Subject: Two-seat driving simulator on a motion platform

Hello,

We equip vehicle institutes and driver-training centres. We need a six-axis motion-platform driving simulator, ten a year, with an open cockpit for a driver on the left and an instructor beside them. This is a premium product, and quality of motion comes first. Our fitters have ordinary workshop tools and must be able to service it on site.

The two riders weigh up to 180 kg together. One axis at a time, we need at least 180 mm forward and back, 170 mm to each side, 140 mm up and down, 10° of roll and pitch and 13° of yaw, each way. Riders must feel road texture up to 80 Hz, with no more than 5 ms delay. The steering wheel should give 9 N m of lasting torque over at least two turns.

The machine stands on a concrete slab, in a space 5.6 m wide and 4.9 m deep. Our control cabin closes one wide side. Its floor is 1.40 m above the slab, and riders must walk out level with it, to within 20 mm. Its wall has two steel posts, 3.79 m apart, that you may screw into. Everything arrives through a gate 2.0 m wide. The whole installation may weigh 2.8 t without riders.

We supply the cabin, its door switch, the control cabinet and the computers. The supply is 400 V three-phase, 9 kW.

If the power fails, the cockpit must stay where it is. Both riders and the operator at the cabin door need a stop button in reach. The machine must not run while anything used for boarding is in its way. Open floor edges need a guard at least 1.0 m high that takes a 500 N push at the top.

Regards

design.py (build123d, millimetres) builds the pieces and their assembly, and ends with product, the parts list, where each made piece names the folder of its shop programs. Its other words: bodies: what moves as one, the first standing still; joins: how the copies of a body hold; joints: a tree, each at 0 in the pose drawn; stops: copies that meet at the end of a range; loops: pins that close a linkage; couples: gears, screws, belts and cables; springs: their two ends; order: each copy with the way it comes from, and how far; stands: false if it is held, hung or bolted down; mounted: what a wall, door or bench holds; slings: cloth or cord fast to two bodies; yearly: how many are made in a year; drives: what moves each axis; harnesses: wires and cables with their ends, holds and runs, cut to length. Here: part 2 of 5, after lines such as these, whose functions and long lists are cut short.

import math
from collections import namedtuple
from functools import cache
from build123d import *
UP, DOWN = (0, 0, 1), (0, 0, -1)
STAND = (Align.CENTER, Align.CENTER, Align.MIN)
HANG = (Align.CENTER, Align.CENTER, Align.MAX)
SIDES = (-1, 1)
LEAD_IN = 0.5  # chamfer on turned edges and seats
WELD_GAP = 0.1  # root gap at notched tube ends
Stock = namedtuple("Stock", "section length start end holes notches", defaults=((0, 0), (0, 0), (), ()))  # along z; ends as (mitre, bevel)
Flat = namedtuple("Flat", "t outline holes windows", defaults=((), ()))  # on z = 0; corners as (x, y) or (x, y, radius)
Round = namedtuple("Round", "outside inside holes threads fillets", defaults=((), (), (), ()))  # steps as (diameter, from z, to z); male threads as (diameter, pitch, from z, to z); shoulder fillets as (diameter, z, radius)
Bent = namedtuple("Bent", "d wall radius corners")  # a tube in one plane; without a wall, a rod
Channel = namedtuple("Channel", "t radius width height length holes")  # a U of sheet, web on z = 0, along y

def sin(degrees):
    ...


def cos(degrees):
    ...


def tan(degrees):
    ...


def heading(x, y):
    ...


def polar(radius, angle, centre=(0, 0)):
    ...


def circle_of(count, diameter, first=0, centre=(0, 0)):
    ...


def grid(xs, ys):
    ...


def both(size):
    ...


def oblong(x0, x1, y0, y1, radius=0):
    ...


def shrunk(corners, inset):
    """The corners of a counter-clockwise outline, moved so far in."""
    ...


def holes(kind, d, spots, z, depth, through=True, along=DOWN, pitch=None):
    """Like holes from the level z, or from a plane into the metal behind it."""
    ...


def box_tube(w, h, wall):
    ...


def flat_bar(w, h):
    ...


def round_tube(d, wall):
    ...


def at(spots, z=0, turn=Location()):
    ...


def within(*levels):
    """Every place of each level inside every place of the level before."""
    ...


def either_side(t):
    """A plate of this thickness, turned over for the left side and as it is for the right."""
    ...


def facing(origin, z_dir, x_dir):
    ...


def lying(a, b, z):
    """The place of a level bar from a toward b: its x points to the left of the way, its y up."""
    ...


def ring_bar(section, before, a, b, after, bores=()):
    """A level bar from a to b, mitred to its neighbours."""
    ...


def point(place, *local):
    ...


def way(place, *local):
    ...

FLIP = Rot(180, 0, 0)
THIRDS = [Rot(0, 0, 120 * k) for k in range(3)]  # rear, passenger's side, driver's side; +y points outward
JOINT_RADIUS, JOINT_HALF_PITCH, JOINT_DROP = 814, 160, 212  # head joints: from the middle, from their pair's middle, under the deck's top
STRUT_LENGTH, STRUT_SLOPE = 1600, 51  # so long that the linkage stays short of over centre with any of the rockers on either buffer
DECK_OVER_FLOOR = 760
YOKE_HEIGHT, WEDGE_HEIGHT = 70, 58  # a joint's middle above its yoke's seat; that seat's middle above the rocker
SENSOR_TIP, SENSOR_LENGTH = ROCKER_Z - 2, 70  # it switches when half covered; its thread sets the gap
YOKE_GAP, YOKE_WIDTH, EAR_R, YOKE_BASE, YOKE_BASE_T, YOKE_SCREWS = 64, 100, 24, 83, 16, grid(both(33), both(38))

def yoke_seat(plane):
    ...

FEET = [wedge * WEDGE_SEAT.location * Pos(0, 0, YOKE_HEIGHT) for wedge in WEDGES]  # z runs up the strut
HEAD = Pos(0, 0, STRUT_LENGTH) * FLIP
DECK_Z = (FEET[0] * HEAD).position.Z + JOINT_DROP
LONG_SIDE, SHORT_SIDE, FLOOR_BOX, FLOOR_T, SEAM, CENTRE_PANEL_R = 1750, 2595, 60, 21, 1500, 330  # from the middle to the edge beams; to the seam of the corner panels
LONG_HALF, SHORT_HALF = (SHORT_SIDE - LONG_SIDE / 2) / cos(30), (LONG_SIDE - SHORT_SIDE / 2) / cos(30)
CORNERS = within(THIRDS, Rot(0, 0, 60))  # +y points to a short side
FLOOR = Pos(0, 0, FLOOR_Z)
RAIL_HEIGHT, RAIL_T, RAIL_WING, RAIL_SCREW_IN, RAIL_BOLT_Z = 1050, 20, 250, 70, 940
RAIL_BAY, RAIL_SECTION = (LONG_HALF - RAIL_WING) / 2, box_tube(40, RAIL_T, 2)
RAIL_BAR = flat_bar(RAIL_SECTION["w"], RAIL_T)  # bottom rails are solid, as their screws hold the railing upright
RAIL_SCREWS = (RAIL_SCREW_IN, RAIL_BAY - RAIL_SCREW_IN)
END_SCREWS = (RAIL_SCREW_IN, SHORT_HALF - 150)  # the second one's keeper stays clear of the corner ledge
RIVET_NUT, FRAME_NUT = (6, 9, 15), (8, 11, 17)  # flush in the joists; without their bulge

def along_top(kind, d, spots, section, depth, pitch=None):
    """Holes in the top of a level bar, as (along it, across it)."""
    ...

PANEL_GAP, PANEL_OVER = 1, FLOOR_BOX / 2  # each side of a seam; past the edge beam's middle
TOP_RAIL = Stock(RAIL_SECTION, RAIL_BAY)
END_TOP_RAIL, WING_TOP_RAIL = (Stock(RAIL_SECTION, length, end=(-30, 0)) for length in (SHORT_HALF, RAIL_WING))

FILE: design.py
BOTTOM_RAIL, END_BOTTOM_RAIL, WING_BOTTOM_RAIL = (rail._replace(section=RAIL_BAR, holes=along_top("drill", 11, grid(screws, [0]), RAIL_SECTION, RAIL_T))
                                                  for rail, screws in ((TOP_RAIL, RAIL_SCREWS), (END_TOP_RAIL, END_SCREWS), (WING_TOP_RAIL, RAIL_SCREWS[:1])))
CORNER_STILE = SHORT_HALF - 22
MID_RAIL, END_MID_RAIL = Stock(RAIL_SECTION, RAIL_BAY - 2 * RAIL_T), Stock(RAIL_SECTION, CORNER_STILE - 1.5 * RAIL_T)
BAYS = within(FLOOR, THIRDS[1:], [Pos(RAIL_WING - LONG_HALF + k * RAIL_BAY, LONG_SIDE, 0) for k in range(4)])  # each runs along its +x; the cabin's wall closes the rear side
RAIL_ENDS = [(FLOOR * corner * Pos(0, SHORT_SIDE, 0) * Rot(0, 0, 90 - 90 * side), side) for corner in CORNERS for side in SIDES]
RAIL_WINGS = [(FLOOR * corner * Rot(0, 0, -60 * side) * Pos(side * (RAIL_WING - LONG_HALF), LONG_SIDE, 0) * Rot(0, 0, 90 + 90 * side), -side) for corner in CORNERS for side in SIDES]
WINGED = [k for k, (wing, side) in enumerate(RAIL_WINGS) if wing.position.Y < LONG_SIDE - 1]  # the ends that turn a corner; the two others meet the wall
RAIL_WINGS = [RAIL_WINGS[k] for k in WINGED]
RAIL_FEET = within(BAYS, at(grid(RAIL_SCREWS, [0]))) + within([end for end, side in RAIL_ENDS], at(grid(END_SCREWS, [0]))) + within([wing for wing, side in RAIL_WINGS], Pos(RAIL_SCREW_IN, 0, 0))
RAIL_KEEPER = Stock(RAIL_BAR, FLOOR_BOX, holes=along_top("tap", 10, [(FLOOR_BOX / 2, 0)], RAIL_BAR, RAIL_T))  # across the underside of the edge beam
RAIL_BOLTS = within([end for end, side in RAIL_ENDS[::2]] + BAYS + [bay * Pos(RAIL_BAY, 0, 0) for bay in BAYS[3::4]], Pos(0, 0, RAIL_BOLT_Z) * Rot(0, -90, 0))
WALL_BLOCK_T, WALL_FOOT, WALL_SCREW_XS = 20, 15, (-65, -115)
END_STILE = Plane(lying(polar(SHORT_HALF - CORNER_STILE - RAIL_T / 2, -60), polar(SHORT_HALF, -60), WALL_BLOCK_T / 2))  # its outer face, seen from the floor's corner
WALL_BLOCK = Flat(WALL_BLOCK_T, [*(tuple(END_STILE.from_local_coords((x, 0)))[:2] for x in both(15)), (20, PANEL_OVER), (-130, PANEL_OVER), (-130, PANEL_OVER - WALL_FOOT, 5), (-40, PANEL_OVER - WALL_FOOT, 10)],
                  holes("tap", 10, [(0, 0)], END_STILE, 24, False) + holes("drill", 9, grid(WALL_SCREW_XS, [PANEL_OVER]), WALL_BLOCK_T / 2, WALL_FOOT, along=(0, -1, 0)))  # it ties a free end to the cabin's wall
WALL_BLOCKS = within(FLOOR, Pos(0, 0, RAIL_BOLT_Z - WALL_BLOCK_T / 2), either_side(WALL_BLOCK_T), Pos(LONG_HALF, LONG_SIDE, 0))

# ---- Boarding steps; they rise along +y. They stand on two feet, and two knobs screw the landing's nose to the deck, or to its rest at the railing as here
STEPS_IN = 290
STEP_SLOPE, STEP_HALF, STEP_RISE, GUARD_Z, STEP_PAD, PLUG_SQUEEZE = 68, 200, 200, 1830, 8, 0.4
STEP_SECTION, STEP_STAY_SECTION = box_tube(25, 80, 2), box_tube(25, 40, 2)
STEP_X, STEP_SIDE, LANDING_Z, NOSE_T = STEP_HALF + STEP_SECTION["w"] / 2, STEP_HALF + STEP_SECTION["w"], 4 * STEP_RISE, 6
LANDING_FROM, LANDING_TO, KNOB_Y, KNOB_XS, KNOB_IN = 275, 865, 912, both(90), 72  # the landing bridges the boot; the knobs stand so far inside the deck's edge
STEPS = FLOOR * THIRDS[2] * Pos(RAIL_WING - RAIL_T / 2 - LONG_HALF + KNOB_Y, LONG_SIDE - STEPS_IN, 0) * Rot(0, 0, 90)


def on_stringer(z, ahead=0):
    """(y, z) on a stringer's middle line, or so far toward the deck from it."""
    return ((z - STEP_PAD) / tan(STEP_SLOPE) + ahead / sin(STEP_SLOPE), z)


def through_steps(spots):
    """Bolt holes across a stringer or stay, as (along it, toward the climber)."""
    return holes("drill", 6.6, spots, Plane((STEP_SECTION["w"] / 2, 0, 0), x_dir=UP, z_dir=(1, 0, 0)), STEP_SECTION["w"])


HANDRAIL_D, HANDRAIL_ENDS, HANDRAIL_OUT, LINK_Z = 18, (700, 1880), 150, 1100
HANDRAIL_BOLTS = grid(HANDRAIL_ENDS, both(18))
STEP_HANDRAIL = Bent(HANDRAIL_D, 2, 90, [(HANDRAIL_ENDS[0], -35), *grid(HANDRAIL_ENDS, [HANDRAIL_OUT]), (HANDRAIL_ENDS[1], -35)])
HANDRAIL_HOLES = holes("drill", 6.6, HANDRAIL_BOLTS, HANDRAIL_D / 2, HANDRAIL_D)
STRINGER = Stock(STEP_SECTION, (GUARD_Z - 2 * STEP_PAD) / sin(STEP_SLOPE), (0, 90 - STEP_SLOPE), (0, 90 - STEP_SLOPE), through_steps(HANDRAIL_BOLTS + [((LINK_Z - STEP_PAD) / sin(STEP_SLOPE), 0)]))
UP_STRINGER = Pos(0, 0, STEP_PAD) * Rot(STEP_SLOPE - 90, 0, 0)
STEP_SIDES = within(STEPS, at(grid(both(STEP_X), [0])))
HANDRAILS = within(STEPS, UP_STRINGER, [facing((x, 0, 0), (1, 0, 0), UP) for x in both(STEP_SIDE + HANDRAIL_D / 2)])
STEP_STAY_FOOT, STEP_STAY_TOP = (LANDING_TO - 50, DECK_OVER_FLOOR + NOSE_T), on_stringer(1500, STEP_SECTION["h"] / 2)
STEP_STAY_LEAN = heading(STEP_STAY_TOP[1] - STEP_STAY_FOOT[1], STEP_STAY_FOOT[0] - STEP_STAY_TOP[0])
STEP_STAY = Stock(STEP_STAY_SECTION, math.dist(STEP_STAY_FOOT, STEP_STAY_TOP), (0, -STEP_STAY_LEAN), (0, STEP_SLOPE - STEP_STAY_LEAN), through_steps([((LINK_Z - STEP_STAY_FOOT[1]) / cos(STEP_STAY_LEAN), 0)]))
LINK_BOLTS = [on_stringer(LINK_Z), (STEP_STAY_FOOT[0] - (LINK_Z - STEP_STAY_FOOT[1]) * tan(STEP_STAY_LEAN), LINK_Z)]
STEP_LINK = Flat(3, oblong(LINK_BOLTS[0][0] - 12, LINK_BOLTS[1][0] + 12, LINK_Z - 10, LINK_Z + 10, 8), holes("drill", 8, LINK_BOLTS, 3, 3))
HANDRAIL_BOLT_PLACES, LINK_BOLT_PLACES = ([STEPS * Pos(side * STEP_SIDE, *spot) * Rot(0, 90 * side, 0) for side in SIDES for spot in spots]  # on the outer faces, z outward
                                          for spots in ([point(UP_STRINGER, 0, -out, along)[1:] for along, out in HANDRAIL_BOLTS], LINK_BOLTS))
STEP_TREAD = Channel(3, 5, 120, 35, 2 * STEP_HALF, holes("drill", 14, grid(both(25), range(-160, 161, 80)), 3, 3))
STEP_LANDING = Channel(4, 6, 2 * STEP_HALF, LANDING_Z - DECK_OVER_FLOOR - NOSE_T, LANDING_TO - LANDING_FROM, holes("drill", 14, grid(range(-150, 151, 60), range(-240, 241, 60)), 4, 4))
NOSE_LAP = 85  # welded under each of the landing's flanges
STEP_NOSE = Flat(NOSE_T, [(side * x, y, 5) for side in SIDES for x, y in [(STEP_HALF + 4, LANDING_TO - NOSE_LAP), (STEP_HALF + 4, LANDING_TO + 3), (140, LANDING_TO + 3), (115, KNOB_Y + 22)][::side]],
                 holes("drill", 10, grid(KNOB_XS, [KNOB_Y]), NOSE_T, NOSE_T))
REST_SECTION, REST_REACH, REST_SENSOR, REST_PROP = box_tube(RAIL_T, 40, 2), STEPS_IN - RAIL_SECTION["w"] / 2, 45, 135  # welded to a stile; its sensor tells that the steps are parked
STEP_REST = Stock(REST_SECTION, REST_REACH + REST_PROP + 25, holes=along_top("drill", FRAME_NUT[1], grid([REST_REACH + x for x in KNOB_XS], [0]), REST_SECTION, REST_SECTION["wall"])
                  + along_top("tap", 12, [(REST_REACH - REST_SENSOR, 0)], REST_SECTION, REST_SECTION["h"], 1))
STEP_PROP = Stock(RAIL_SECTION, DECK_OVER_FLOOR - REST_SECTION["h"])
STEPS_SENSOR = STEPS * Pos(REST_SENSOR, KNOB_Y, DECK_OVER_FLOOR - 1 - SENSOR_LENGTH)

DECK = Pos(0, 0, DECK_Z)
SKIN_T, CORE_T, UNDER_T, RIM_W = 4, 80, 2, 40
DECK_T, CORE_Z = SKIN_T + CORE_T + UNDER_T, -SKIN_T - CORE_T / 2
DECK_SIDE = [(715, -675), (925, -311), (925, -190), (725, 330), (660, 1000)]  # the driver's side, from the front corner back
DECK_FRONT = DECK_SIDE[0][1]
RIM_SECTION, RIB_SECTION, WEB_SECTION = (box_tube(RIM_W, CORE_T, wall) for wall in (2.5, 3, 4))
SEAT_X, RISER_X, RISER_YS = 300, 200, (110, 470)
RISER_XS = [side * SEAT_X + x for side in SIDES for x in both(RISER_X)]
RIB_YS, STRINGER_X, INSERT_D, SEAT_ANCHOR_D = (2 * RISER_YS[0] - RISER_YS[1], *RISER_YS), 250, 28, 22  # two of the ribs carry the seats


def other_side(corners):
    return [(-x, *rest) for x, *rest in corners[::-1]]


def deck_side(inset):
    """The corners of the driver's side, so far inside the deck's edge."""
    return shrunk(DECK_SIDE + other_side(DECK_SIDE), inset)[:len(DECK_SIDE)]


def deck_edge(y, inset=0):
    """Half the deck's width at y, and the angle by which it narrows there."""
    (x0, y0), (x1, y1) = next(pair for pair in zip(deck_side(inset), deck_side(inset)[1:]) if pair[1][1] > y)
    return x0 + (x1 - x0) * (y - y0) / (y1 - y0), heading(y1 - y0, x0 - x1)


RIM_LINE = other_side(deck_side(RIM_W / 2)[:2]) + deck_side(RIM_W / 2) + other_side(deck_side(RIM_W / 2)[-2:])
FRONT_RIM, CORNER_RIM, SHOULDER_RIM, WAIST_RIM, SIDE_RIM, REAR_RIM = (ring_bar(RIM_SECTION, *RIM_LINE[k:k + 4]) for k in range(6))
STRIP_XS, STRIP_Z = [side * x for side in SIDES for x in (170, 340, 510, 680)], -13
FRONT_RIM = FRONT_RIM._replace(section=box_tube(RIM_W, CORE_T, 5), holes=[b for x in STRIP_XS for b in holes("tap", 5, [(-RIM_W / 2, STRIP_Z - CORE_Z)], FRONT_RIM.length / 2 + x, 5, along=(1, 0, 0))])
EDGE_STRIP = Flat(3, oblong(*both(DECK_SIDE[0][0]), -24, 0, 2), holes("drill", 5.5, grid(STRIP_XS, [STRIP_Z]), 3, 3))
STRIP_PLACE = DECK * Pos(0, DECK_FRONT, 0) * Rot(90, 0, 0)
FRONT_RIB, MIDDLE_RIB, REAR_RIB = (Stock(RIB_SECTION, 2 * half, (angle, 0), (-angle, 0), along_top("drill", SEAT_ANCHOR_D, [(half + x, 0) for x in RISER_XS if y in RISER_YS], RIB_SECTION, CORE_T))
                                   for y in RIB_YS for half, angle in [deck_edge(y, RIM_W)])
FRONT_STRINGER, DECK_STRINGER = (Stock(RIM_SECTION, length - RIM_W) for length in (RIB_YS[0] - DECK_FRONT - RIM_W / 2, RIB_YS[1] - RIB_YS[0]))

BRACKET_H, BRACKET_SCREWS, BRACKET_DOWELS, BLOCK_HALF, BLOCK_W = 100, grid((-48, 0, 48), both(22)), grid(both(85), [0]), 110, 70
BRACKET_HALF = JOINT_HALF_PITCH - YOKE_HEIGHT * cos(STRUT_SLOPE) + (JOINT_DROP - YOKE_HEIGHT * sin(STRUT_SLOPE) - DECK_T - BRACKET_H / 2) * tan(STRUT_SLOPE)
BRACKET_PLACE = lying((-BRACKET_HALF, JOINT_RADIUS), (0, JOINT_RADIUS), DECK_Z - DECK_T - BRACKET_H / 2)
BRACKET_SEATS = [Plane(BRACKET_PLACE.inverse() * foot * HEAD * Pos(0, 0, -YOKE_HEIGHT)) for foot in FEET[:2]]
BRACKET_TOP, BLOCK_BOTTOM = Plane((0, BRACKET_H / 2, BRACKET_HALF), x_dir=UP, z_dir=(0, 1, 0)), Plane((0, -CORE_T / 2, BLOCK_HALF), x_dir=UP, z_dir=(0, -1, 0))
TWIN_BRACKET = Stock(flat_bar(YOKE_WIDTH, BRACKET_H), 2 * BRACKET_HALF, (0, -STRUT_SLOPE), (0, STRUT_SLOPE),
                     [b for seat in BRACKET_SEATS for b in yoke_seat(seat)] + holes("drill", 11, BRACKET_SCREWS, BRACKET_TOP, BRACKET_H) + holes("ream", 10, BRACKET_DOWELS, BRACKET_TOP, 13, False))
DECK_BLOCK = Stock(flat_bar(BLOCK_W, CORE_T), 2 * BLOCK_HALF, holes=holes("tap", 10, BRACKET_SCREWS, BLOCK_BOTTOM, 21, False) + holes("ream", 10, BRACKET_DOWELS, BLOCK_BOTTOM, 13, False))
WEB_XS, BLOCK_IN, BLOCK_OUT = both(75), JOINT_RADIUS - BLOCK_W / 2, JOINT_RADIUS + BLOCK_W / 2  # four welded webs lead each block's load into a rim and a rib
CORNER_WEB, OUTER_WEB, INNER_WEB = (Stock(WEB_SECTION, math.floor(10 * length) / 10) for length in (
    min(point(THIRDS[1], *corner, 0)[1] for corner in deck_side(RIM_W)[:2]) - BLOCK_OUT, DECK_SIDE[-1][1] - RIM_W - BLOCK_OUT, BLOCK_IN - RIB_YS[2] - RIM_W / 2))
OUTWARD_WEBS = [lying((x, BLOCK_OUT), (x, 2 * BLOCK_OUT), CORE_Z) for x in WEB_XS]
SHORT_WEB, LONG_WEB = (Stock(WEB_SECTION, (RIB_YS[0] - RIM_W / 2 - point(THIRDS[2], x, BLOCK_IN, 0)[1]) / sin(30), end=(60, 0)) for x in WEB_XS)
SHORT_WEBS, LONG_WEBS = ([third * lying((side * x, BLOCK_IN), (side * x, 0), CORE_Z) * Rot(0, 0, 90 - 90 * side) for third, side in zip(THIRDS[1:], SIDES)] for x in WEB_XS)
DECK_INSERT = Stock({"type": "round", "d": INSERT_D}, CORE_T, holes=holes("tap", 8, [(0, 0)], CORE_T, 20, False))  # bonded to both skins
SEAT_ANCHOR = Round([(34, -UNDER_T - 5, -UNDER_T), (SEAT_ANCHOR_D - 0.2, -UNDER_T, CORE_T)], holes=DECK_INSERT.holes)  # through a rib, with its head under the deck
BELLY_Y, BELLY_HALF, BELLY_DEPTH, BELLY_T, BOND_LINE = -435, (400, 225), 100, 2.7, 0.08

# ---- Front truss and rear hoop, on the deck
FOOT_T = 6
HOOP_TOP, HOOP_FOOT, HOOP_D = Vector(586, -470, 580), Vector(882, -285, FOOT_T), 45
POST_X, POST_D, KNEE, POST_FOOT_Y, BACK_FOOT_Y, BRACE_D = 500, 42.4, (-813, 257), -620, -566, 35
CROSSBAR_D, CROSSBAR_UNDER_KNEE = 40, 80
HOOP_LEAN, HOOP_RISE = heading(HOOP_TOP.Y - HOOP_FOOT.Y, HOOP_TOP.Z - FOOT_T), math.hypot(HOOP_TOP.Y - HOOP_FOOT.Y, HOOP_TOP.Z - FOOT_T)
HOOP_PLACE = Pos(0, HOOP_FOOT.Y, FOOT_T) * Rot(HOOP_LEAN, 0, 0)
SIDE_VIEW = Plane.YZ.location  # its x and y are the product's y and z
SHOE_D, SHOE_WALL, SHOE_LENGTH = 50, 6, 40  # the bent tubes stand on short, mitred shoes


def past(a, b, length):
    """So far beyond b on the line from a."""
    return tuple(Vector(b) + (Vector(b) - Vector(a)).normalized() * length)[:2]


HOOP_LEG = [(HOOP_TOP.X, HOOP_RISE), past((HOOP_TOP.X, HOOP_RISE), (HOOP_FOOT.X, 0), -SHOE_LENGTH)]
FRONT_HOOP = Bent(HOOP_D, 2.5, 90, other_side(HOOP_LEG) + HOOP_LEG)
KNEE_END = past((HOOP_TOP.Y, HOOP_TOP.Z), KNEE, -150)  # a straight, notched thigh is butt-welded on here
KNEE_POST = Bent(POST_D, 2.6, 70, [KNEE_END, KNEE, past(KNEE, (POST_FOOT_Y, FOOT_T), -SHOE_LENGTH)])
CROSSBAR_AT = past((POST_FOOT_Y, FOOT_T), KNEE, -CROSSBAR_UNDER_KNEE)
ACROSS, THIGH, SHIN = Vector(1, 0, 0), Vector(0, KNEE[0] - HOOP_TOP.Y, KNEE[1] - HOOP_TOP.Z).normalized(), Vector(0, POST_FOOT_Y - KNEE[0], FOOT_T - KNEE[1]).normalized()


def top_node(x):
    return Vector(x, HOOP_TOP.Y, HOOP_TOP.Z)


def low_node(x):
    return Vector(x, *CROSSBAR_AT)


def brace(d, a, b, meets=(), wall=2):
    """A straight tube from a to b, and its place. It is notched for the tubes that it meets, and sawn level where it starts on a foot plate."""
    run = (b - a).normalized()
    place = facing(a, run, Vector(UP).cross(run))
    slant = -run.get_angle(Vector(UP)) if a.Z == FOOT_T else 0
    return Stock(round_tube(d, wall), (b - a).length, (0, slant), notches=[(Vector(point(place.inverse(), *centre)), Vector(way(place.inverse(), *along)), size) for centre, along, size in meets]), place


def hoop_bend(side, angle):
    """The hoop so many degrees into its bend, as a tube to notch for."""
    start = HOOP_TOP.X - FRONT_HOOP.radius * tan(heading(HOOP_FOOT.X - HOOP_TOP.X, HOOP_RISE) / 2)
    x, y = polar(FRONT_HOOP.radius - 0.5, 90 - angle, (start, HOOP_RISE - FRONT_HOOP.radius))
    return Vector(point(HOOP_PLACE, side * x, y, 0)), Vector(way(HOOP_PLACE, side * cos(angle), -sin(angle), 0)), HOOP_D


def shoe(foot, toward):
    return brace(SHOE_D, foot, foot + (toward - foot).normalized() * SHOE_LENGTH, wall=SHOE_WALL)


(HOOP_SHOE, LEFT_SHOE_PLACE), (_, RIGHT_SHOE_PLACE) = (shoe(Vector(side * HOOP_FOOT.X, HOOP_FOOT.Y, FOOT_T), top_node(side * HOOP_TOP.X)) for side in SIDES)
POST_SHOE, POST_SHOE_PLACE = shoe(Vector(0, POST_FOOT_Y, FOOT_T), Vector(0, *KNEE))
POST_THIGH, POST_THIGH_PLACE = brace(POST_D, Vector(0, *KNEE_END), top_node(0), [(top_node(0), ACROSS, HOOP_D)], KNEE_POST.wall)
CROSSBAR, CROSSBAR_PLACE = brace(CROSSBAR_D, low_node(0), low_node(POST_X), [(low_node(x), SHIN, POST_D) for x in (0, POST_X)])
BACK_POST, BACK_POST_PLACE = brace(BRACE_D, Vector(0, BACK_FOOT_Y, FOOT_T), top_node(0), [(top_node(0), ACROSS, HOOP_D), (top_node(0), THIGH, POST_D)])
(LEFT_DIAGONAL, LEFT_DIAGONAL_PLACE), (RIGHT_DIAGONAL, RIGHT_DIAGONAL_PLACE) = (
    brace(BRACE_D, low_node(side * POST_X), top_node(0), [(top_node(0), ACROSS, HOOP_D), (top_node(0), THIGH, POST_D), (top_node(0), Vector(way(BACK_POST_PLACE, *UP)), BRACE_D),
                                                          (low_node(side * POST_X), ACROSS, CROSSBAR_D), (low_node(side * POST_X), SHIN, POST_D)]) for side in SIDES)
(LEFT_SIDE_BRACE, LEFT_SIDE_BRACE_PLACE), (RIGHT_SIDE_BRACE, RIGHT_SIDE_BRACE_PLACE) = (
    brace(BRACE_D, Vector(side * 690, -590, FOOT_T), hoop_bend(side, 9)[0], [hoop_bend(side, angle) for angle in (3, 17, 31)]) for side in SIDES)
(LEFT_KNEE_BRACE, LEFT_KNEE_BRACE_PLACE), (RIGHT_KNEE_BRACE, RIGHT_KNEE_BRACE_PLACE) = (
    brace(BRACE_D, Vector(side * 662, -640, FOOT_T), low_node(side * POST_X), [(low_node(side * POST_X), SHIN, POST_D)]) for side in SIDES)
FRAME_FOOT = Flat(FOOT_T, oblong(-55, 55, -58, 58, 12), holes("drill", 9, grid(both(40), [0]), FOOT_T, FOOT_T))
CORNER_FOOT = Flat(FOOT_T, [(595, -673, 8), (712, -673, 8), (765, -581, 8), (725, -520, 8), (595, -590, 8)], holes("drill", 9, [(615, -607), (722, -550)], FOOT_T, FOOT_T))
HOOP_FOOT_PLATE = Flat(FOOT_T, [(800, -358, 8), (890, -358, 8), (920, -305, 8), (920, -215, 8), (885, -175, 8), (840, -175, 8)], holes("drill", 9, [(824, -338), (862, -195)], FOOT_T, FOOT_T))
MIRRORED = either_side(FOOT_T)
POSTS = at(grid((-POST_X, 0, POST_X), [0]))
POST_FEET = within(POSTS, Pos(0, -598, 0))

REAR_X, REAR_Y, REAR_TOP, STAY_FOOT, REAR_BRACE_X = 575, 900, 890, (615, 430), 130
REAR_HOOP = Bent(HOOP_D, 2.5, 70, [(-REAR_X, FOOT_T), (-REAR_X, REAR_TOP), (REAR_X, REAR_TOP), (REAR_X, FOOT_T)])
(REAR_STAY, LEFT_STAY_PLACE), (_, RIGHT_STAY_PLACE) = (brace(CROSSBAR_D, Vector(side * STAY_FOOT[0], STAY_FOOT[1], FOOT_T), node, [(node, Vector(UP), HOOP_D)]) for side in SIDES for node in [Vector(side * REAR_X, REAR_Y, 800)])
(REAR_BRACE, LEFT_REAR_BRACE_PLACE), (_, RIGHT_REAR_BRACE_PLACE) = (brace(CROSSBAR_D, Vector(side * REAR_BRACE_X, REAR_Y, FOOT_T), node, [(node, ACROSS, HOOP_D)]) for side in SIDES for node in [Vector(side * 490, REAR_Y, REAR_TOP)])
REAR_FEET = [Pos(side * x, y, 0) * Rot(0, 0, turn) for x, y, turn in ((REAR_X, REAR_Y, 0), (*STAY_FOOT, 0), (REAR_BRACE_X, REAR_Y, 90)) for side in SIDES]
FOOT_SCREWS = [tuple(point(place, *b.at)[:2]) for foot, places in ((FRAME_FOOT, POST_FEET), (CORNER_FOOT, MIRRORED), (HOOP_FOOT_PLATE, MIRRORED), (FRAME_FOOT, REAR_FEET)) for place in places for b in foot.holes]

# What else is screwed to the deck
PEDESTAL_XS, PEDESTAL_SCREWS, PEDESTAL_WAYS = (-130, -10), grid((-160, 20), (-185, -85)), grid((-92, -48), [-110])
PEDAL_PLATE_SCREWS = [(185, -605), (412, -605), (92, -510), (400, -362)]
HEEL_REST_SCREWS, STOP_AT = grid((85, 300), (-303, -197)), (0, 165)
STOP_POST_SCREWS, RISER_SCREWS = grid(both(18), STOP_AT[1:]), grid(RISER_XS, RISER_YS)
DOCK_SCREWS = [(side * x, y) for knob in KNOB_XS for x, y, z in [point(lying(*DECK_SIDE[2:4], 0), KNOB_IN, 0, STEP_SIDE + knob - 3)] for side in SIDES]  # the steps' knobs go in here, on either side
INSERT_SCREWS = FOOT_SCREWS + PEDESTAL_SCREWS + PEDAL_PLATE_SCREWS + HEEL_REST_SCREWS + STOP_POST_SCREWS + DOCK_SCREWS
SEAM_AT = (deck_edge(RIB_YS[0])[0], RIB_YS[0])
FRONT_HALF, REAR_HALF = (side + other_side(side) for side in (DECK_SIDE[:2] + [SEAM_AT], [SEAM_AT] + DECK_SIDE[2:]))
CABLE_WAY = oblong(-115, -25, -140, -80, 20)
FRONT_SKIN = Flat(SKIN_T, FRONT_HALF, holes("drill", 9, [s for s in INSERT_SCREWS if s[1] < SEAM_AT[1]], SKIN_T, SKIN_T))
REAR_SKIN = Flat(SKIN_T, REAR_HALF, holes("drill", 9, [s for s in INSERT_SCREWS if s[1] > SEAM_AT[1]] + RISER_SCREWS, SKIN_T, SKIN_T), [CABLE_WAY])
FRONT_UNDERSKIN, REAR_UNDERSKIN = (Flat(UNDER_T, half, holes("drill", 11, [point(third, x, JOINT_RADIUS + y, 0)[:2] for third in thirds for x, y in BRACKET_SCREWS + BRACKET_DOWELS], UNDER_T, UNDER_T) + ways) for half, thirds, ways in (
    (FRONT_HALF, THIRDS[1:], []), (REAR_HALF, THIRDS[:1], holes("drill", 20.4, PEDESTAL_WAYS, UNDER_T, UNDER_T) + holes("drill", SEAT_ANCHOR_D + 2, RISER_SCREWS, UNDER_T, UNDER_T))))
UPPER_GLANDS = within(DECK, at(PEDESTAL_WAYS, -DECK_T, FLIP))

# ---- Dash, pedestal and steering
DASH_Y, DASH_T, DASH_TOP, DASH_UNDER, CHEEK_X, SHELF_Z, CHEEK_TOP, PEDESTAL_BACK = -210, 10, 787, 562, 400, 772, 745, -57
DASH_PLACE = DECK * Pos(0, DASH_Y, 0) * Rot(90, 0, 0)  # its y is up, its z forward
PEDESTAL_FOOT = Flat(8, oblong(-178, 38, DASH_Y, PEDESTAL_BACK, 3), holes("drill", 9, PEDESTAL_SCREWS, 8, 8), [CABLE_WAY])
CHEEK_ZS, PEDESTAL_ZS, SHELF_XS, STAY_XS = (622, 697), (50, 110, 340), range(80, 339, 43), (121, 460)
DASH_SCREWS = grid((*PEDESTAL_XS, CHEEK_X), CHEEK_ZS) + grid(PEDESTAL_XS, PEDESTAL_ZS) + grid(SHELF_XS, [SHELF_Z])
SPARE_SCREWS = [(-160, 697), (460, 720), (460, 670)]  # mounting points for displays
BOARD_SIZE, BOARD_T, BOARD_AT, BOARD_SCREWS, STANDOFF = (84, 110), 1.6, (-70, 330), grid(both(37), both(50)), 10
DASH = Flat(DASH_T, [(-178, 2), (45, 2), (45, DASH_UNDER, 20), (172, DASH_UNDER, 5), (172, 716, 3), (125, 716, 5), (125, 728, 5), (368, 728, 10), (368, DASH_UNDER, 5), (478, DASH_UNDER, 5), (478, DASH_TOP, 35), (-178, DASH_TOP, 35)],
            holes("drill", 5.5, DASH_SCREWS + grid(STAY_XS, [HOOP_TOP.Z]), DASH_T, DASH_T) + holes("tap", 5, SPARE_SCREWS, DASH_T, DASH_T)
            + holes("tap", 3, [(BOARD_AT[0] + x, BOARD_AT[1] + y) for x, y in BOARD_SCREWS], DASH_T, DASH_T))
BOARD_PLACE = DASH_PLACE * Pos(*BOARD_AT, -STANDOFF) * Rot(0, 180, 0)
COLUMN_TILT, WHEEL_MOTOR_D, WHEEL_MOTOR_LENGTH, WHEEL_MOTOR_SCREWS = 19, 124, 230, circle_of(4, 100, 45)
COLUMN = Pos(SEAT_X, -82, 615) * Rot(COLUMN_TILT - 90, 0, 0) * Rot(0, 0, 180)  # on the motor's flange: z toward the driver, y up
MOTOR_PLATE_VS = (-40, 40, 105)
MOTOR_PLATE_SCREWS = grid([SEAT_X - x for x in PEDESTAL_XS], MOTOR_PLATE_VS) + grid([SEAT_X - CHEEK_X], MOTOR_PLATE_VS[1:])
PLATE_ENDS, KNEE_ARCH, CHEEK_V = (SEAT_X - CHEEK_X - 12, SEAT_X - PEDESTAL_XS[0] + 12), SEAT_X - PEDESTAL_XS[1] - 12, 26
MOTOR_PLATE = Flat(DASH_T, [(PLATE_ENDS[0], 122, 10), (PLATE_ENDS[0], CHEEK_V, 10), (-66, CHEEK_V, 20), (-66, -66, 60), (66, -66, 60), (66, 55, 40), (KNEE_ARCH, 55, 40), (KNEE_ARCH, -66, 10),  # arched over the knees
                            (PLATE_ENDS[1], -66, 10), (PLATE_ENDS[1], 122, 10)],
                   holes("drill", 5.5, MOTOR_PLATE_SCREWS, DASH_T, DASH_T) + holes("drill", 9, WHEEL_MOTOR_SCREWS, DASH_T, DASH_T) + holes("drill", 60.4, [(0, 0)], DASH_T, DASH_T))


def slant(z):
    """The edge on which the motor plate lies, at the height z."""
    return (COLUMN.position.Y - (z - COLUMN.position.Z) * tan(COLUMN_TILT), z)


def edge_taps(spots, along):
    return holes("tap", 5, spots, DASH_T / 2, 12, False, along)


SLANT_TAPS = edge_taps([point(COLUMN, 0, v, 0)[1:] for v in MOTOR_PLATE_VS], (-cos(COLUMN_TILT), -sin(COLUMN_TILT), 0))
COVER_ZS, SLANT_FOOT = (40, 280, 515), COLUMN.position.Z - (PEDESTAL_BACK - COLUMN.position.Y) / tan(COLUMN_TILT)
GROMMET_D, LOW_WAY, HIGH_WAY, ARM_Y = 28, (-135, 45), (-150, 480), -175
ARM_SCREWS = [(ARM_Y, HOOP_TOP.Z + z) for z in both(30)]
PEDESTAL_SIDE = Flat(DASH_T, [(DASH_Y, PEDESTAL_FOOT.t), (PEDESTAL_BACK, PEDESTAL_FOOT.t), slant(SLANT_FOOT), slant(CHEEK_TOP), (DASH_Y, CHEEK_TOP)],
                     edge_taps(grid([DASH_Y], CHEEK_ZS + PEDESTAL_ZS), (1, 0, 0)) + edge_taps(grid([PEDESTAL_BACK], COVER_ZS), (-1, 0, 0)) + SLANT_TAPS
                     + holes("drill", GROMMET_D, [LOW_WAY, HIGH_WAY], DASH_T, DASH_T) + holes("tap", 6, ARM_SCREWS, DASH_T, DASH_T))
CHEEK = Flat(DASH_T, [(DASH_Y, DASH_UNDER), slant(point(COLUMN, 0, CHEEK_V, 0)[2]), slant(CHEEK_TOP), (DASH_Y, CHEEK_TOP)], edge_taps(grid([DASH_Y], CHEEK_ZS), (1, 0, 0)) + SLANT_TAPS[1:])
PEDESTAL_SIDES = [DECK * Pos(x - DASH_T / 2, 0, 0) * SIDE_VIEW for x in PEDESTAL_XS]
GROMMETS = [PEDESTAL_SIDES[0] * Pos(*LOW_WAY), PEDESTAL_SIDES[1] * Pos(*LOW_WAY), PEDESTAL_SIDES[1] * Pos(*HIGH_WAY)]
SHELF = Flat(DASH_T, [(60, DASH_Y), (360, DASH_Y), (360, DASH_Y + 80, 20), (60, DASH_Y + 80, 20)], edge_taps(grid(SHELF_XS, [DASH_Y]), (0, 1, 0)))
PEDESTAL_COVER = Flat(2, oblong(PEDESTAL_XS[0] - 9, PEDESTAL_XS[1] + 9, 12, 535, 4), holes("drill", 5.5, grid(PEDESTAL_XS, COVER_ZS), 2, 2))
COVER_PLACE = DECK * Pos(0, PEDESTAL_BACK + PEDESTAL_COVER.t, 0) * Rot(90, 0, 0)
WHEEL_SHAFT, WHEEL_KEY, WHEEL_KEY_FLOOR, WHEEL_KEYWAY_TO, WHEEL_Z, WHEEL_SCREWS = (22, 58), (6, 6, 32), 7.5, 13.8, 70, circle_of(6, 70, 30)  # DIN 6885; the usual 6 x 70 wheel flange
WHEEL_HUB = Round([(44, 14, WHEEL_Z - 10), (84, WHEEL_Z - 10, WHEEL_Z)], [(WHEEL_SHAFT[0], 14, WHEEL_SHAFT[1] + 1), (34, WHEEL_SHAFT[1] + 1, WHEEL_Z)], holes("tap", 5, WHEEL_SCREWS, WHEEL_Z, 10))
WHEEL_D, WHEEL_GRIP, WHEEL_DISH, WHEEL_SOCKETS = 330, 30, 40, {"power": (20, -60), "bus": (12, -95)}

# ---- Emergency stops: one between the seats, where both riders reach it, and one on the cabin's wall
STOP_BOX, STOP_BOX_SCREWS, STOP_Z, STOP_OUT = (68, 50), circle_of(2, 68, 45), 250, 45
STOP_POST = Channel(5, 8, STOP_Z, 80, 66, holes("drill", 9, [(-STOP_Z / 2, x) for x, y in STOP_POST_SCREWS], STOP_OUT, 5, along=(1, 0, 0))
                    + [b for d, spots in ((5.5, STOP_BOX_SCREWS), (16, [(0, 0)])) for x, y in spots for b in holes("drill", d, [(STOP_Z / 2, x)], STOP_OUT + y, 5, along=(-1, 0, 0))])
RIDERS_STOP = DECK * Pos(*STOP_AT, STOP_Z)
OPERATOR_STOP = FLOOR * Pos(950, LONG_SIDE + PANEL_OVER, 1130) * Rot(90, 0, 0)

# ---- Clamps on the hoops: each place lies on the tube's axis, x along the tube and z toward the clamp's plate
U_BOLT_HALF, U_BOLT_LEG, SADDLE_T = HOOP_D / 2 + 4, 42, 6
ON_SADDLE = Pos(0, 0, HOOP_D / 2)
BACKWARD = Rot(-90, 0, 0)
NARROW_CLAMPS = [DECK * Pos(top_node(x)) * BACKWARD for x in STAY_XS] + [DECK * Pos(x, REAR_Y, REAR_TOP) * BACKWARD for x in (-156, -126)]
LEG_RUN = (Vector(-HOOP_FOOT.X, HOOP_FOOT.Y, FOOT_T) - top_node(-HOOP_TOP.X)).normalized()
ARM_X, ARM_D = -404, 30
WIDE_CLAMPS = [Pos(top_node(ARM_X)) * BACKWARD, facing(top_node(-HOOP_TOP.X) + LEG_RUN * 175, LEG_RUN.cross(Vector(0.8, 1, 0)).cross(LEG_RUN), LEG_RUN)]
WIDE_PITCH = 72
NARROW_SADDLE = Flat(SADDLE_T, oblong(-14, 14, -40, 40, 5), holes("drill", 9, grid([0], both(U_BOLT_HALF)), SADDLE_T, SADDLE_T))
WIDE_SADDLE = Flat(SADDLE_T, oblong(-50, 50, -40, 40, 8), holes("drill", 9, grid(both(WIDE_PITCH / 2), both(U_BOLT_HALF)), SADDLE_T, SADDLE_T))
REEL_Z, REEL_D, REEL_OVER = 640, 64, 54
REELS = [DECK * facing((side * REAR_X, REAR_Y, REEL_Z), (side, 0, 0), UP) for side in SIDES]
U_BOLTS = NARROW_CLAMPS + REELS + within(DECK, WIDE_CLAMPS, at(grid(both(WIDE_PITCH / 2), [0])))
SADDLE_TOP = Pos(0, 0, HOOP_D / 2 + SADDLE_T)
STAY_LENGTH = DASH_Y - DASH_T - HOOP_TOP.Y - SADDLE_TOP.position.Z
DASH_STAY = Stock({"type": "round", "d": 18}, STAY_LENGTH, holes=holes("tap", 5, [(0, 0)], STAY_LENGTH, 12, False))
ARM_END = PEDESTAL_XS[0] - DASH_T / 2 - SADDLE_T
GRAB_RAIL = Bent(BRACE_D, 3, 60, [(ARM_X, HOOP_TOP.Y + SADDLE_TOP.position.Z), (ARM_X, ARM_Y), (ARM_END, ARM_Y)])  # the passenger's handle, from the hoop to the pedestal
ARM_PLATE = Flat(SADDLE_T, oblong(ARM_Y - 26, ARM_Y + 26, HOOP_TOP.Z - 42, HOOP_TOP.Z + 42, 8), holes("drill", 7, ARM_SCREWS, SADDLE_T, SADDLE_T))
GRAB_NODE = Vector(point(WIDE_CLAMPS[0], 0, 0, 185))
GRAB_FROM = WIDE_CLAMPS[1] * SADDLE_TOP
GRAB_BRACE, GRAB_BRACE_PLACE = brace(ARM_D, GRAB_FROM.position, GRAB_NODE, [(GRAB_NODE, Vector(0, 1, 0), BRACE_D)])
GRAB_BRACE = GRAB_BRACE._replace(start=tuple(-heading(n[2], n[k]) for n in [way(GRAB_BRACE_PLACE.inverse() * GRAB_FROM, *UP)] for k in (0, 1)))

# ---- Pedals: each place lies on its pivot
PEDAL_PLATE_Z, PEDAL_PLATE_T, PEDAL_XS, PEDAL_Y, PIVOT_HEIGHT, PEDAL_SWING = 45, 10, (120, 230), -392, 32, 15
PEDAL_TOE, PEDAL_HEEL, PEDAL_FACE_Y, PEDAL_FACE_ZS, PEDAL_T, PEDAL_SEAT_Z, PEDAL_BACK = -60, 45, 52, (162, 198), 12, 38, 17
PEDALS = within(DECK, at(grid(PEDAL_XS, [PEDAL_Y]), PEDAL_PLATE_Z + PIVOT_HEIGHT))
PEDAL_BOX, PEDAL_BOX_AT, PEDAL_BOX_SCREWS, PEDAL_BOX_SOCKETS = (74, 250, 78), (354, -545), grid([0], both(95)), [(-22, 22), (0, 52), (22, 22)]
PEDAL_PLATE = Flat(PEDAL_PLATE_T, [(165, -738, 10), (428, -738, 10), (428, -330, 10), (72, -330, 10), (72, -560, 20)],
                   holes("drill", 9, PEDAL_PLATE_SCREWS, PEDAL_PLATE_T, PEDAL_PLATE_T) + holes("tap", 8, grid(PEDAL_XS, (PEDAL_Y + PEDAL_TOE, PEDAL_Y + PEDAL_HEEL)), PEDAL_PLATE_T, PEDAL_PLATE_T)
                   + holes("drill", 5.5, [(PEDAL_BOX_AT[0], PEDAL_BOX_AT[1] + y) for x, y in PEDAL_BOX_SCREWS], PEDAL_PLATE_T, PEDAL_PLATE_T), [oblong(x - 6, x + 6, -690, -510, 5) for x in (225, 275)])
PEDAL_SPACER = Round([(24, 0, PEDAL_PLATE_Z - PEDAL_PLATE_T)], [(9, 0, PEDAL_PLATE_Z - PEDAL_PLATE_T)])
BRACKET_MIDDLE, BRACKET_T, PEDAL_HALF, SENSOR_EARS = -12, 5, 32, grid(both(19), [0])
PEDAL_BRACKET = Channel(BRACKET_T, BRACKET_T, 2 * PEDAL_HALF, 48, 140, holes("drill", 9, grid([0], (PEDAL_TOE - BRACKET_MIDDLE, PEDAL_HEEL - BRACKET_MIDDLE)), BRACKET_T, BRACKET_T)
                        + holes("ream", 14, [(-PEDAL_HALF, -BRACKET_MIDDLE)], PIVOT_HEIGHT, 2 * PEDAL_HALF, along=(1, 0, 0)) + holes("tap", 3, [(-PEDAL_HALF, y - BRACKET_MIDDLE) for y, _ in SENSOR_EARS], PIVOT_HEIGHT, BRACKET_T, along=(1, 0, 0)))
PEDAL_FLOOR = PEDAL_BRACKET.t - PIVOT_HEIGHT
PEDAL_ARM = Flat(PEDAL_T, [(-15, -15, 8), (10, -15, 4), (16, PEDAL_FLOOR), (30, PEDAL_FLOOR), (PEDAL_BACK, -10, 6), (PEDAL_BACK, 25, 30), (PEDAL_FACE_Y, 140), (PEDAL_FACE_Y, 214, 3), (PEDAL_FACE_Y - 19, 214, 6), (PEDAL_FACE_Y - 20, 145, 30), (-12, PEDAL_SEAT_Z + 20, 12),
                           (PEDAL_TOE - 21, PEDAL_SEAT_Z + 12, 5), (PEDAL_TOE - 21, PEDAL_SEAT_Z - 4), (PEDAL_TOE - 15, PEDAL_SEAT_Z), (PEDAL_TOE + 15, PEDAL_SEAT_Z), (-15, 8, 8)],
                 holes("ream", 10, [(0, 0)], PEDAL_T, PEDAL_T) + holes("tap", 5, grid([PEDAL_FACE_Y], PEDAL_FACE_ZS), PEDAL_T / 2, 11, False, (-1, 0, 0)) + holes("tap", 5, [(PEDAL_BACK, 0)], PEDAL_T / 2, PEDAL_BACK - 4, along=(-1, 0, 0)))
PEDAL_BUSH = Round([(18, PEDAL_T / 2 + 0.1, PEDAL_HALF - BRACKET_T), (14.04, PEDAL_HALF - BRACKET_T, PEDAL_HALF - 0.2)], [(10.03, PEDAL_T / 2 + 0.1, PEDAL_HALF - 0.2)])  # reamed over size by what pressing closes it
PEDAL_PIN = (9.95, 70)  # 0.05 of play once the bushes are pressed in
PEDAL_SPRING_LENGTH = PEDAL_SEAT_Z - PEDAL_FLOOR
THROTTLE_SPRING, BRAKE_SPRING = (2.5, 26, 7, 76), (4.5, 30, 6.5, 66.5)  # wire, outside, active coils, free length
PEG_HEIGHT = (PEDAL_SEAT_Z + (PEDAL_TOE - 6.5) * sin(PEDAL_SWING)) / cos(PEDAL_SWING) - PEDAL_FLOOR - 8  # the screw's head on it stops the pedal
SPRING_PEG = Round([(15, 0, PEG_HEIGHT)], [(9, 0, PEG_HEIGHT)])
THROTTLE_FACE, BRAKE_FACE = (Flat(3, oblong(-31, 31, low, high, 12), holes("drill", 5.5, grid([0], PEDAL_FACE_ZS), 3, 3), [oblong(x - 6, x + 6, z, z + 9, 4) for x in both(17) for z in range(low + 12, high - 18, 16)]) for low, high in ((106, 220), (136, 230)))
FACE_PLACE = Pos(0, PEDAL_FACE_Y + 3, 0) * Rot(90, 0, 0)
SENSOR_PLACE = SIDE_VIEW * Pos(0, 0, -PEDAL_HALF) * Rot(0, 180, 0)  # x forward, z away from the bracket
PEDAL_BOX_PLACE = DECK * Pos(*PEDAL_BOX_AT, PEDAL_PLATE_Z)
HEEL_PLATE, FOOT_PLATE = (Flat(2, oblong(x0, x1, -270, 50, 10), holes("drill", 8, [(x + y // 40 % 2 * 20, y) for x, y in grid(range(x0 + 20, x1 - 35, 40), range(-250, 40, 40))], 2, 2)) for x0, x1 in ((-560, -195), (340, 560)))
HEEL_REST_Z = 70  # it brings the ball of the foot to the middle of the pedals' faces
HEEL_REST = Flat(6, oblong(62, 325, -325, -175, 10), holes("sink", 9, HEEL_REST_SCREWS, 6, 6) + holes("drill", 8, grid(range(112, 280, 40), range(-290, -200, 40)), 6, 6))
HEEL_SPACER = Round([(24, 0, HEEL_REST_Z - HEEL_REST.t)], [(9, 0, HEEL_REST_Z - HEEL_REST.t)])
ACCELEROMETER, ACCELEROMETER_PLACE = (90, 50, 28), DECK * Pos(-690, 190, 0)

# ---- Seats: each place lies on the deck under the seat's middle plane
SEATS = within(DECK, at(grid(both(SEAT_X), [0])))
RISER_HEIGHT, RAIL_TOP, SEAT_HINGE, RECLINE = 165, 195, (500, 250), 15
RISER_OUT, BULKHEAD_YS = 36, both(190)

SEAT_RISER = Channel(5, 8, RISER_HEIGHT, 56, 420, [b for side in SIDES for b in holes("drill", 9, grid([side * RISER_HEIGHT / 2], both((RISER_YS[1] - RISER_YS[0]) / 2 - 15 - 15 * side)), RISER_OUT, 5, along=(-side, 0, 0))]
                     + holes("drill", 80, grid([0], (-120, 0, 120)), 5, 5))
RISER_BULKHEAD = Flat(4, oblong(*both(RISER_X - RISER_OUT), 15, RISER_HEIGHT - 15), holes("drill", 75, grid((-100, 0, 100), [RISER_HEIGHT / 2]), 4, 4))  # two make a box of each seat's risers
RISERS = within(SEATS, [Pos(side * RISER_X, sum(RISER_YS) / 2, RISER_HEIGHT / 2) * Rot(0, 0, 90 + 90 * side) * Rot(0, -90, 0) * Pos(0, 0, -RISER_OUT) for side in SIDES])
SEAT_SCREWS = grid(both(RISER_X), (RISER_YS[0] + 30, RISER_YS[1] - 30))
CUSHION_ROWS = [(22, 205, 275, 4), (42, 243, 314, 8), (95, 259, 326, 16), (220, 263, 308, 42), (380, 257, 286, 48), (490, 240, 258, 10)]  # y, half width, top, bolster
BACK_ROWS = [(40, 228, -55, 12), (130, 255, -62, 75), (280, 258, -62, 85), (430, 245, -58, 50), (550, 236, -52, 26), (605, 215, -42, 12), (628, 175, -22, 3)]  # height, half width, back, bolster
QUILT_Y = 32
HEADREST_ROWS = [(655, 122, 26), (668, 143, 46), (700, 148, 54), (760, 140, 50), (805, 128, 40), (822, 104, 22)]  # height, half width, half depth
GUIDE_X, GUIDE_Z, GUIDE_OUT, GUIDE_FROM = 585, 908, 50, REAR_Y - HOOP_D / 2 - SADDLE_T  # each shoulder belt turns over a loop at the hoop's corner
BELT_TAB = Flat(SADDLE_T, [(495, 872, 8), (555, 832, 8), (582, 832, 8), (645, 890, 8), (645, 922, 8), (495, 922, 8)])
BELT_LOOP = Bent(12, None, 18, [(GUIDE_X + x, y) for x, y in ((-45, 0), (-45, -GUIDE_OUT), (45, -GUIDE_OUT), (45, 0))])
SHOULDER_BELT = [*(((GUIDE_X, *polar(BELT_LOOP.d / 2 + 1.5, turn, (GUIDE_FROM - GUIDE_OUT, GUIDE_Z))), (1, 0, 0), (0, *polar(1, turn + 90))) for turn in (0, 45, 90)),
                 ((495, 590, 878), (1, 0, 0), (0, -1, -0.7)), ((70, 380, 344), (1, 0, 0), DOWN)]  # place, across, along
BACK_PLACE = Pos(0, *SEAT_HINGE) * Rot(-RECLINE, 0, 0) * Rot(0, 0, 180)  # z up the backrest, y toward the sitter

# ---- Plugs of the cockpit board: place and nets; no two have the same number of pins
STOP_NETS = ("STOP_A1", "STOP_A2", "STOP_B1", "STOP_B2")
BOARD_PLUGS = {"J1": ((0, -45), ("+24V", "GND", "CANH", "CANL", *STOP_NETS)), "J2": ((-26, -12), (*STOP_NETS, None, None)), "J3": ((-17, 43), ("CANH", "CANL", "GND")),
               "J4": ((-26, -34), ("+5V", "GND", "THROTTLE", "BRAKE")), "J5": ((26, -30), ("+5V", "GND", "ACCEL_X", "ACCEL_Y", "ACCEL_Z"))}


# ---- Features that many pieces share

def outline_face(corners):
    """A polygon with a radius at those corners that name one."""
    edges, ends = [], []
    for k, corner in enumerate(corners):
        here = Vector(*corner[:2])
        back, on = ((Vector(*corners[j % len(corners)][:2]) - here).normalized() for j in (k - 1, k + 1))
        radius, half = corner[2] if len(corner) > 2 else 0, back.get_angle(on) / 2
        ends.append((here + back * radius / tan(half), here + on * radius / tan(half)))
        if radius:
            edges.append(Edge.make_three_point_arc(ends[-1][0], here + (back + on).normalized() * radius * (1 / sin(half) - 1), ends[-1][1]))
    edges += [Edge.make_line(a[1], b[0]) for a, b in zip(ends, ends[1:] + ends[:1]) if (a[1] - b[0]).length > 1e-4]
    face = Face(Wire(edges))
    return face if face.normal_at().Z > 0 else -face


def rod(d, start, along, length):
    return Solid.make_cylinder(d / 2, length, Plane(start, z_dir=along))


def mouth_of(kind, d):
    """The depth of a countersink for an ISO 10642 head, or of a lead-in."""
    return 1.12 * {6.6: 6, 9: 8}[d] - d / 2 if kind == "sink" else LEAD_IN


def drill(bores):
    """Cuts the holes out of the piece in hand. Blind threads have three pitches of core hole under them."""
    cuts = []
    for b in bores:
        cuts.append(rod(b.d, b.at - b.along * 0.01, b.along, b.depth + 0.01))
        if b.kind == "tap" and not b.through:
            cuts.append(rod(b.d - b.pitch, b.at, b.along, b.depth + 3 * b.pitch))
        if b.kind in ("drill", "ream") and not b.through:
            cuts.append(Solid.make_cone(b.d / 2, 0, 0.3 * b.d, Plane(b.at + b.along * b.depth, z_dir=b.along)))
        if b.kind in ("sink", "seat", "ream"):
            mouth = mouth_of(b.kind, b.d)
            cuts.append(Solid.make_cone(b.d / 2 + mouth, b.d / 2 - 0.2, mouth + 0.2, Plane(b.at, z_dir=b.along)))
    if cuts:
        add(cuts, mode=Mode.SUBTRACT)


def notch(notches):
    """Fits a tube's end to the tubes that it meets: each is (point on the axis, way, diameter)."""
    for centre, along, d in notches:
        add(rod(d + 2 * WELD_GAP, centre - along * 150, along, 300), mode=Mode.SUBTRACT)


def section_face(section):
    with BuildSketch() as sketch:
        if "d" in section:
            Circle(section["d"] / 2)
            if "wall" in section:
                Circle(section["d"] / 2 - section["wall"], mode=Mode.SUBTRACT)
        elif section["type"] == "box":
            RectangleRounded(section["w"], section["h"], section["r"])
            RectangleRounded(section["w"] - 2 * section["wall"], section["h"] - 2 * section["wall"], section["r"] - section["wall"], mode=Mode.SUBTRACT)
        else:
            Rectangle(section["w"], section["h"])
    return sketch.sketch


def sawn(stock):
    """A length of stock with its two saw cuts, notches and holes."""
    section = Pos(0, 0, -200) * section_face(stock.section)
    with BuildPart() as bar:
        extrude(section, amount=stock.length + 400)
        for z, (mitre, bevel), keep in ((0, stock.start, Keep.TOP), (stock.length, stock.end, Keep.BOTTOM)):
            split(bisect_by=Plane((0, 0, z), z_dir=(-tan(mitre), -tan(bevel), 1)), keep=keep)
        notch(stock.notches)
        drill(stock.holes)
    return bar.part


def plate(flat):
    """A flat piece with its windows and holes."""
    with BuildPart() as sheet:
        extrude(outline_face(flat.outline), amount=flat.t)
        for window in flat.windows:
            extrude(outline_face(window), amount=flat.t, mode=Mode.SUBTRACT)
        drill(flat.holes)
    return sheet.part


def contour(steps, bore=False):
    """(radius, z) along a turned skin, with a lead-in on each free edge but those of grooves."""
    inward, points = -1 if bore else 1, []
    grooves = [0 < k < len(steps) - 1 and (steps[k - 1][0] - d) * inward > LEAD_IN < (steps[k + 1][0] - d) * inward for k, (d, z0, z1) in enumerate(steps)]
    for k, (d, z0, z1) in enumerate(steps):
        for z, j, into in ((z0, k - 1, 1), (z1, k + 1, -1)):
            drop = (d - steps[j][0]) * inward / 2 * (not grooves[j]) if 0 <= j < len(steps) else LEAD_IN
            edge = min(LEAD_IN, drop) if d else 0
            points += [(d / 2 - inward * edge, z), (d / 2, z + into * edge)][::into] if edge > 0 else [(d / 2, z)]
    return [p for p, q in zip(points, points[1:] + [None]) if q is None or math.dist(p, q) > 1e-6]


def turned(piece):
    """A piece revolved about z, with its drilled holes."""
    inside = piece.inside or [(0, piece.outside[0][1], piece.outside[-1][2])]
    half_section = Plane.XZ * outline_face(contour(piece.outside) + contour(inside, bore=True)[::-1])
    with BuildPart() as part:
        revolve(half_section, Axis.Z)
        for d, z, radius in piece.fillets:
            fillet(part.edges().filter_by(GeomType.CIRCLE).sort_by_distance((d / 2, 0, z))[0], radius)
        drill(piece.holes)
    return part.part


def bent(tube):
    """A tube or rod bent in the plane z = 0."""
    with BuildPart() as part:
        with BuildLine() as path:
            FilletPolyline(*tube.corners, radius=tube.radius)
        with BuildSketch(Plane(tube.corners[0], x_dir=UP, z_dir=Vector(tube.corners[1]) - Vector(tube.corners[0]))):
            Circle(tube.d / 2)
            if tube.wall:
                Circle(tube.d / 2 - tube.wall, mode=Mode.SUBTRACT)
        sweep(path=path.line)
    return part.part


def folded(channel):
    """A U bent from sheet, with its holes."""
    t, r, x, h = channel.t, channel.radius, channel.width / 2, channel.height
    section = Plane.XZ * outline_face([(-x, h), (-x, 0, r + t), (x, 0, r + t), (x, h), (x - t, h), (x - t, t, r), (t - x, t, r), (t - x, h)])
    with BuildPart() as part:
        extrude(section, amount=channel.length / 2, both=True)
        drill(channel.holes)
    return part.part


# ---- Standard parts

CAP_HEADS = {3: (5.5, 2.5), 4: (7, 3), 5: (8.5, 4), 6: (10, 5), 8: (13, 6), 10: (16, 8), 12: (18, 10)}  # ISO 4762: head, key
BUTTON_HEADS = {5: (9.5, 2.75, 3), 6: (10.5, 3.3, 4), 8: (14, 4.4, 5), 10: (17.5, 5.5, 6)}  # ISO 7380: head, height, key
NUTS = {6: (10, 5.2), 8: (13, 6.8), 10: (16, 8.4), 12: (18, 10.8), 16: (24, 14.8), 20: (30, 18)}  # ISO 4032: flats, height


@cache
def make_cap_screw(d, length):
    head, key = CAP_HEADS[d]
    with BuildPart() as screw:
        Cylinder(head / 2, d, align=STAND)
        Cylinder(d / 2, length, align=HANG)
        with BuildSketch(Plane.XY.offset(d)):
            RegularPolygon(key / 2, 6, major_radius=False)
        extrude(amount=-0.55 * d, mode=Mode.SUBTRACT)
    return screw.part


@cache
def make_button_screw(d, length):
    head, height, key = BUTTON_HEADS[d]
    with BuildPart() as screw:
        revolve(Plane.XZ * outline_face([(0, -length), (d / 2, -length), (d / 2, 0), (head / 2, 0), (head / 2, 0.15 * height), (0.42 * head, 0.55 * height), (0.23 * head, height), (0, height)]), Axis.Z)
        with BuildSketch(Plane.XY.offset(height)):
            RegularPolygon(key / 2, 6, major_radius=False)
        extrude(amount=-0.6 * height, mode=Mode.SUBTRACT)
    return screw.part


@cache
def make_countersunk_screw(d, length):
    with BuildPart() as screw:
        Cone(d / 2, 1.12 * d, 0.62 * d, align=HANG)
        Cylinder(d / 2, length, align=HANG)
        with BuildSketch():
            RegularPolygon(BUTTON_HEADS[d][2] / 2, 6, major_radius=False)
        extrude(amount=-0.44 * d, mode=Mode.SUBTRACT)
    return screw.part


@cache
def make_nut(d, flats=None, height=None, dome=False):
    flats, height = (flats, height) if flats else NUTS[d]
    with BuildPart() as nut:
        with BuildSketch():
            RegularPolygon(flats / 2, 6, major_radius=False)
        extrude(amount=height)
        if dome:
            Cylinder(0.47 * flats, 2 * d, align=STAND)
            fillet(nut.edges().sort_by(Axis.Z)[-1], 0.45 * flats)
        Cylinder(d / 2, 1.2 * d if dome else height, align=STAND, mode=Mode.SUBTRACT)
    return nut.part


@cache
def make_hex_screw(d, length):
    with BuildPart() as screw:
        with BuildSketch():
            RegularPolygon(NUTS[d][0] / 2, 6, major_radius=False)
        extrude(amount=0.625 * d)
        Cylinder(d / 2, length, align=HANG)
    return screw.part


@cache
def make_ring(bore, outside, width):
    """A washer, bush or bearing ring on z = 0; without a bore, a dowel."""
    with BuildPart() as ring:
        Cylinder(outside / 2, width, align=STAND)
        if bore:
            Cylinder(bore / 2, width, align=STAND, mode=Mode.SUBTRACT)
        else:
            chamfer(ring.edges().filter_by(GeomType.CIRCLE), LEAD_IN)
    return ring.part


def ball_row(bore, outside, width, play=0):
    """The ring that a bearing's balls sweep; their raceway keeps its two rings together."""
    return Solid.make_torus((bore + outside) / 4, 0.15 * (outside - bore) + play, Plane.XY.offset(width / 2))


def make_inner_ring(bore, outside, width, corner=0.3):
    """With its balls."""
    with BuildPart() as ring:
        add(make_ring(bore, bore + round(0.32 * (outside - bore)), width))
        chamfer(ring.edges().filter_by(GeomType.CIRCLE).sort_by(SortBy.RADIUS)[:2], corner)
        add(ball_row(bore, outside, width))
    return ring.part
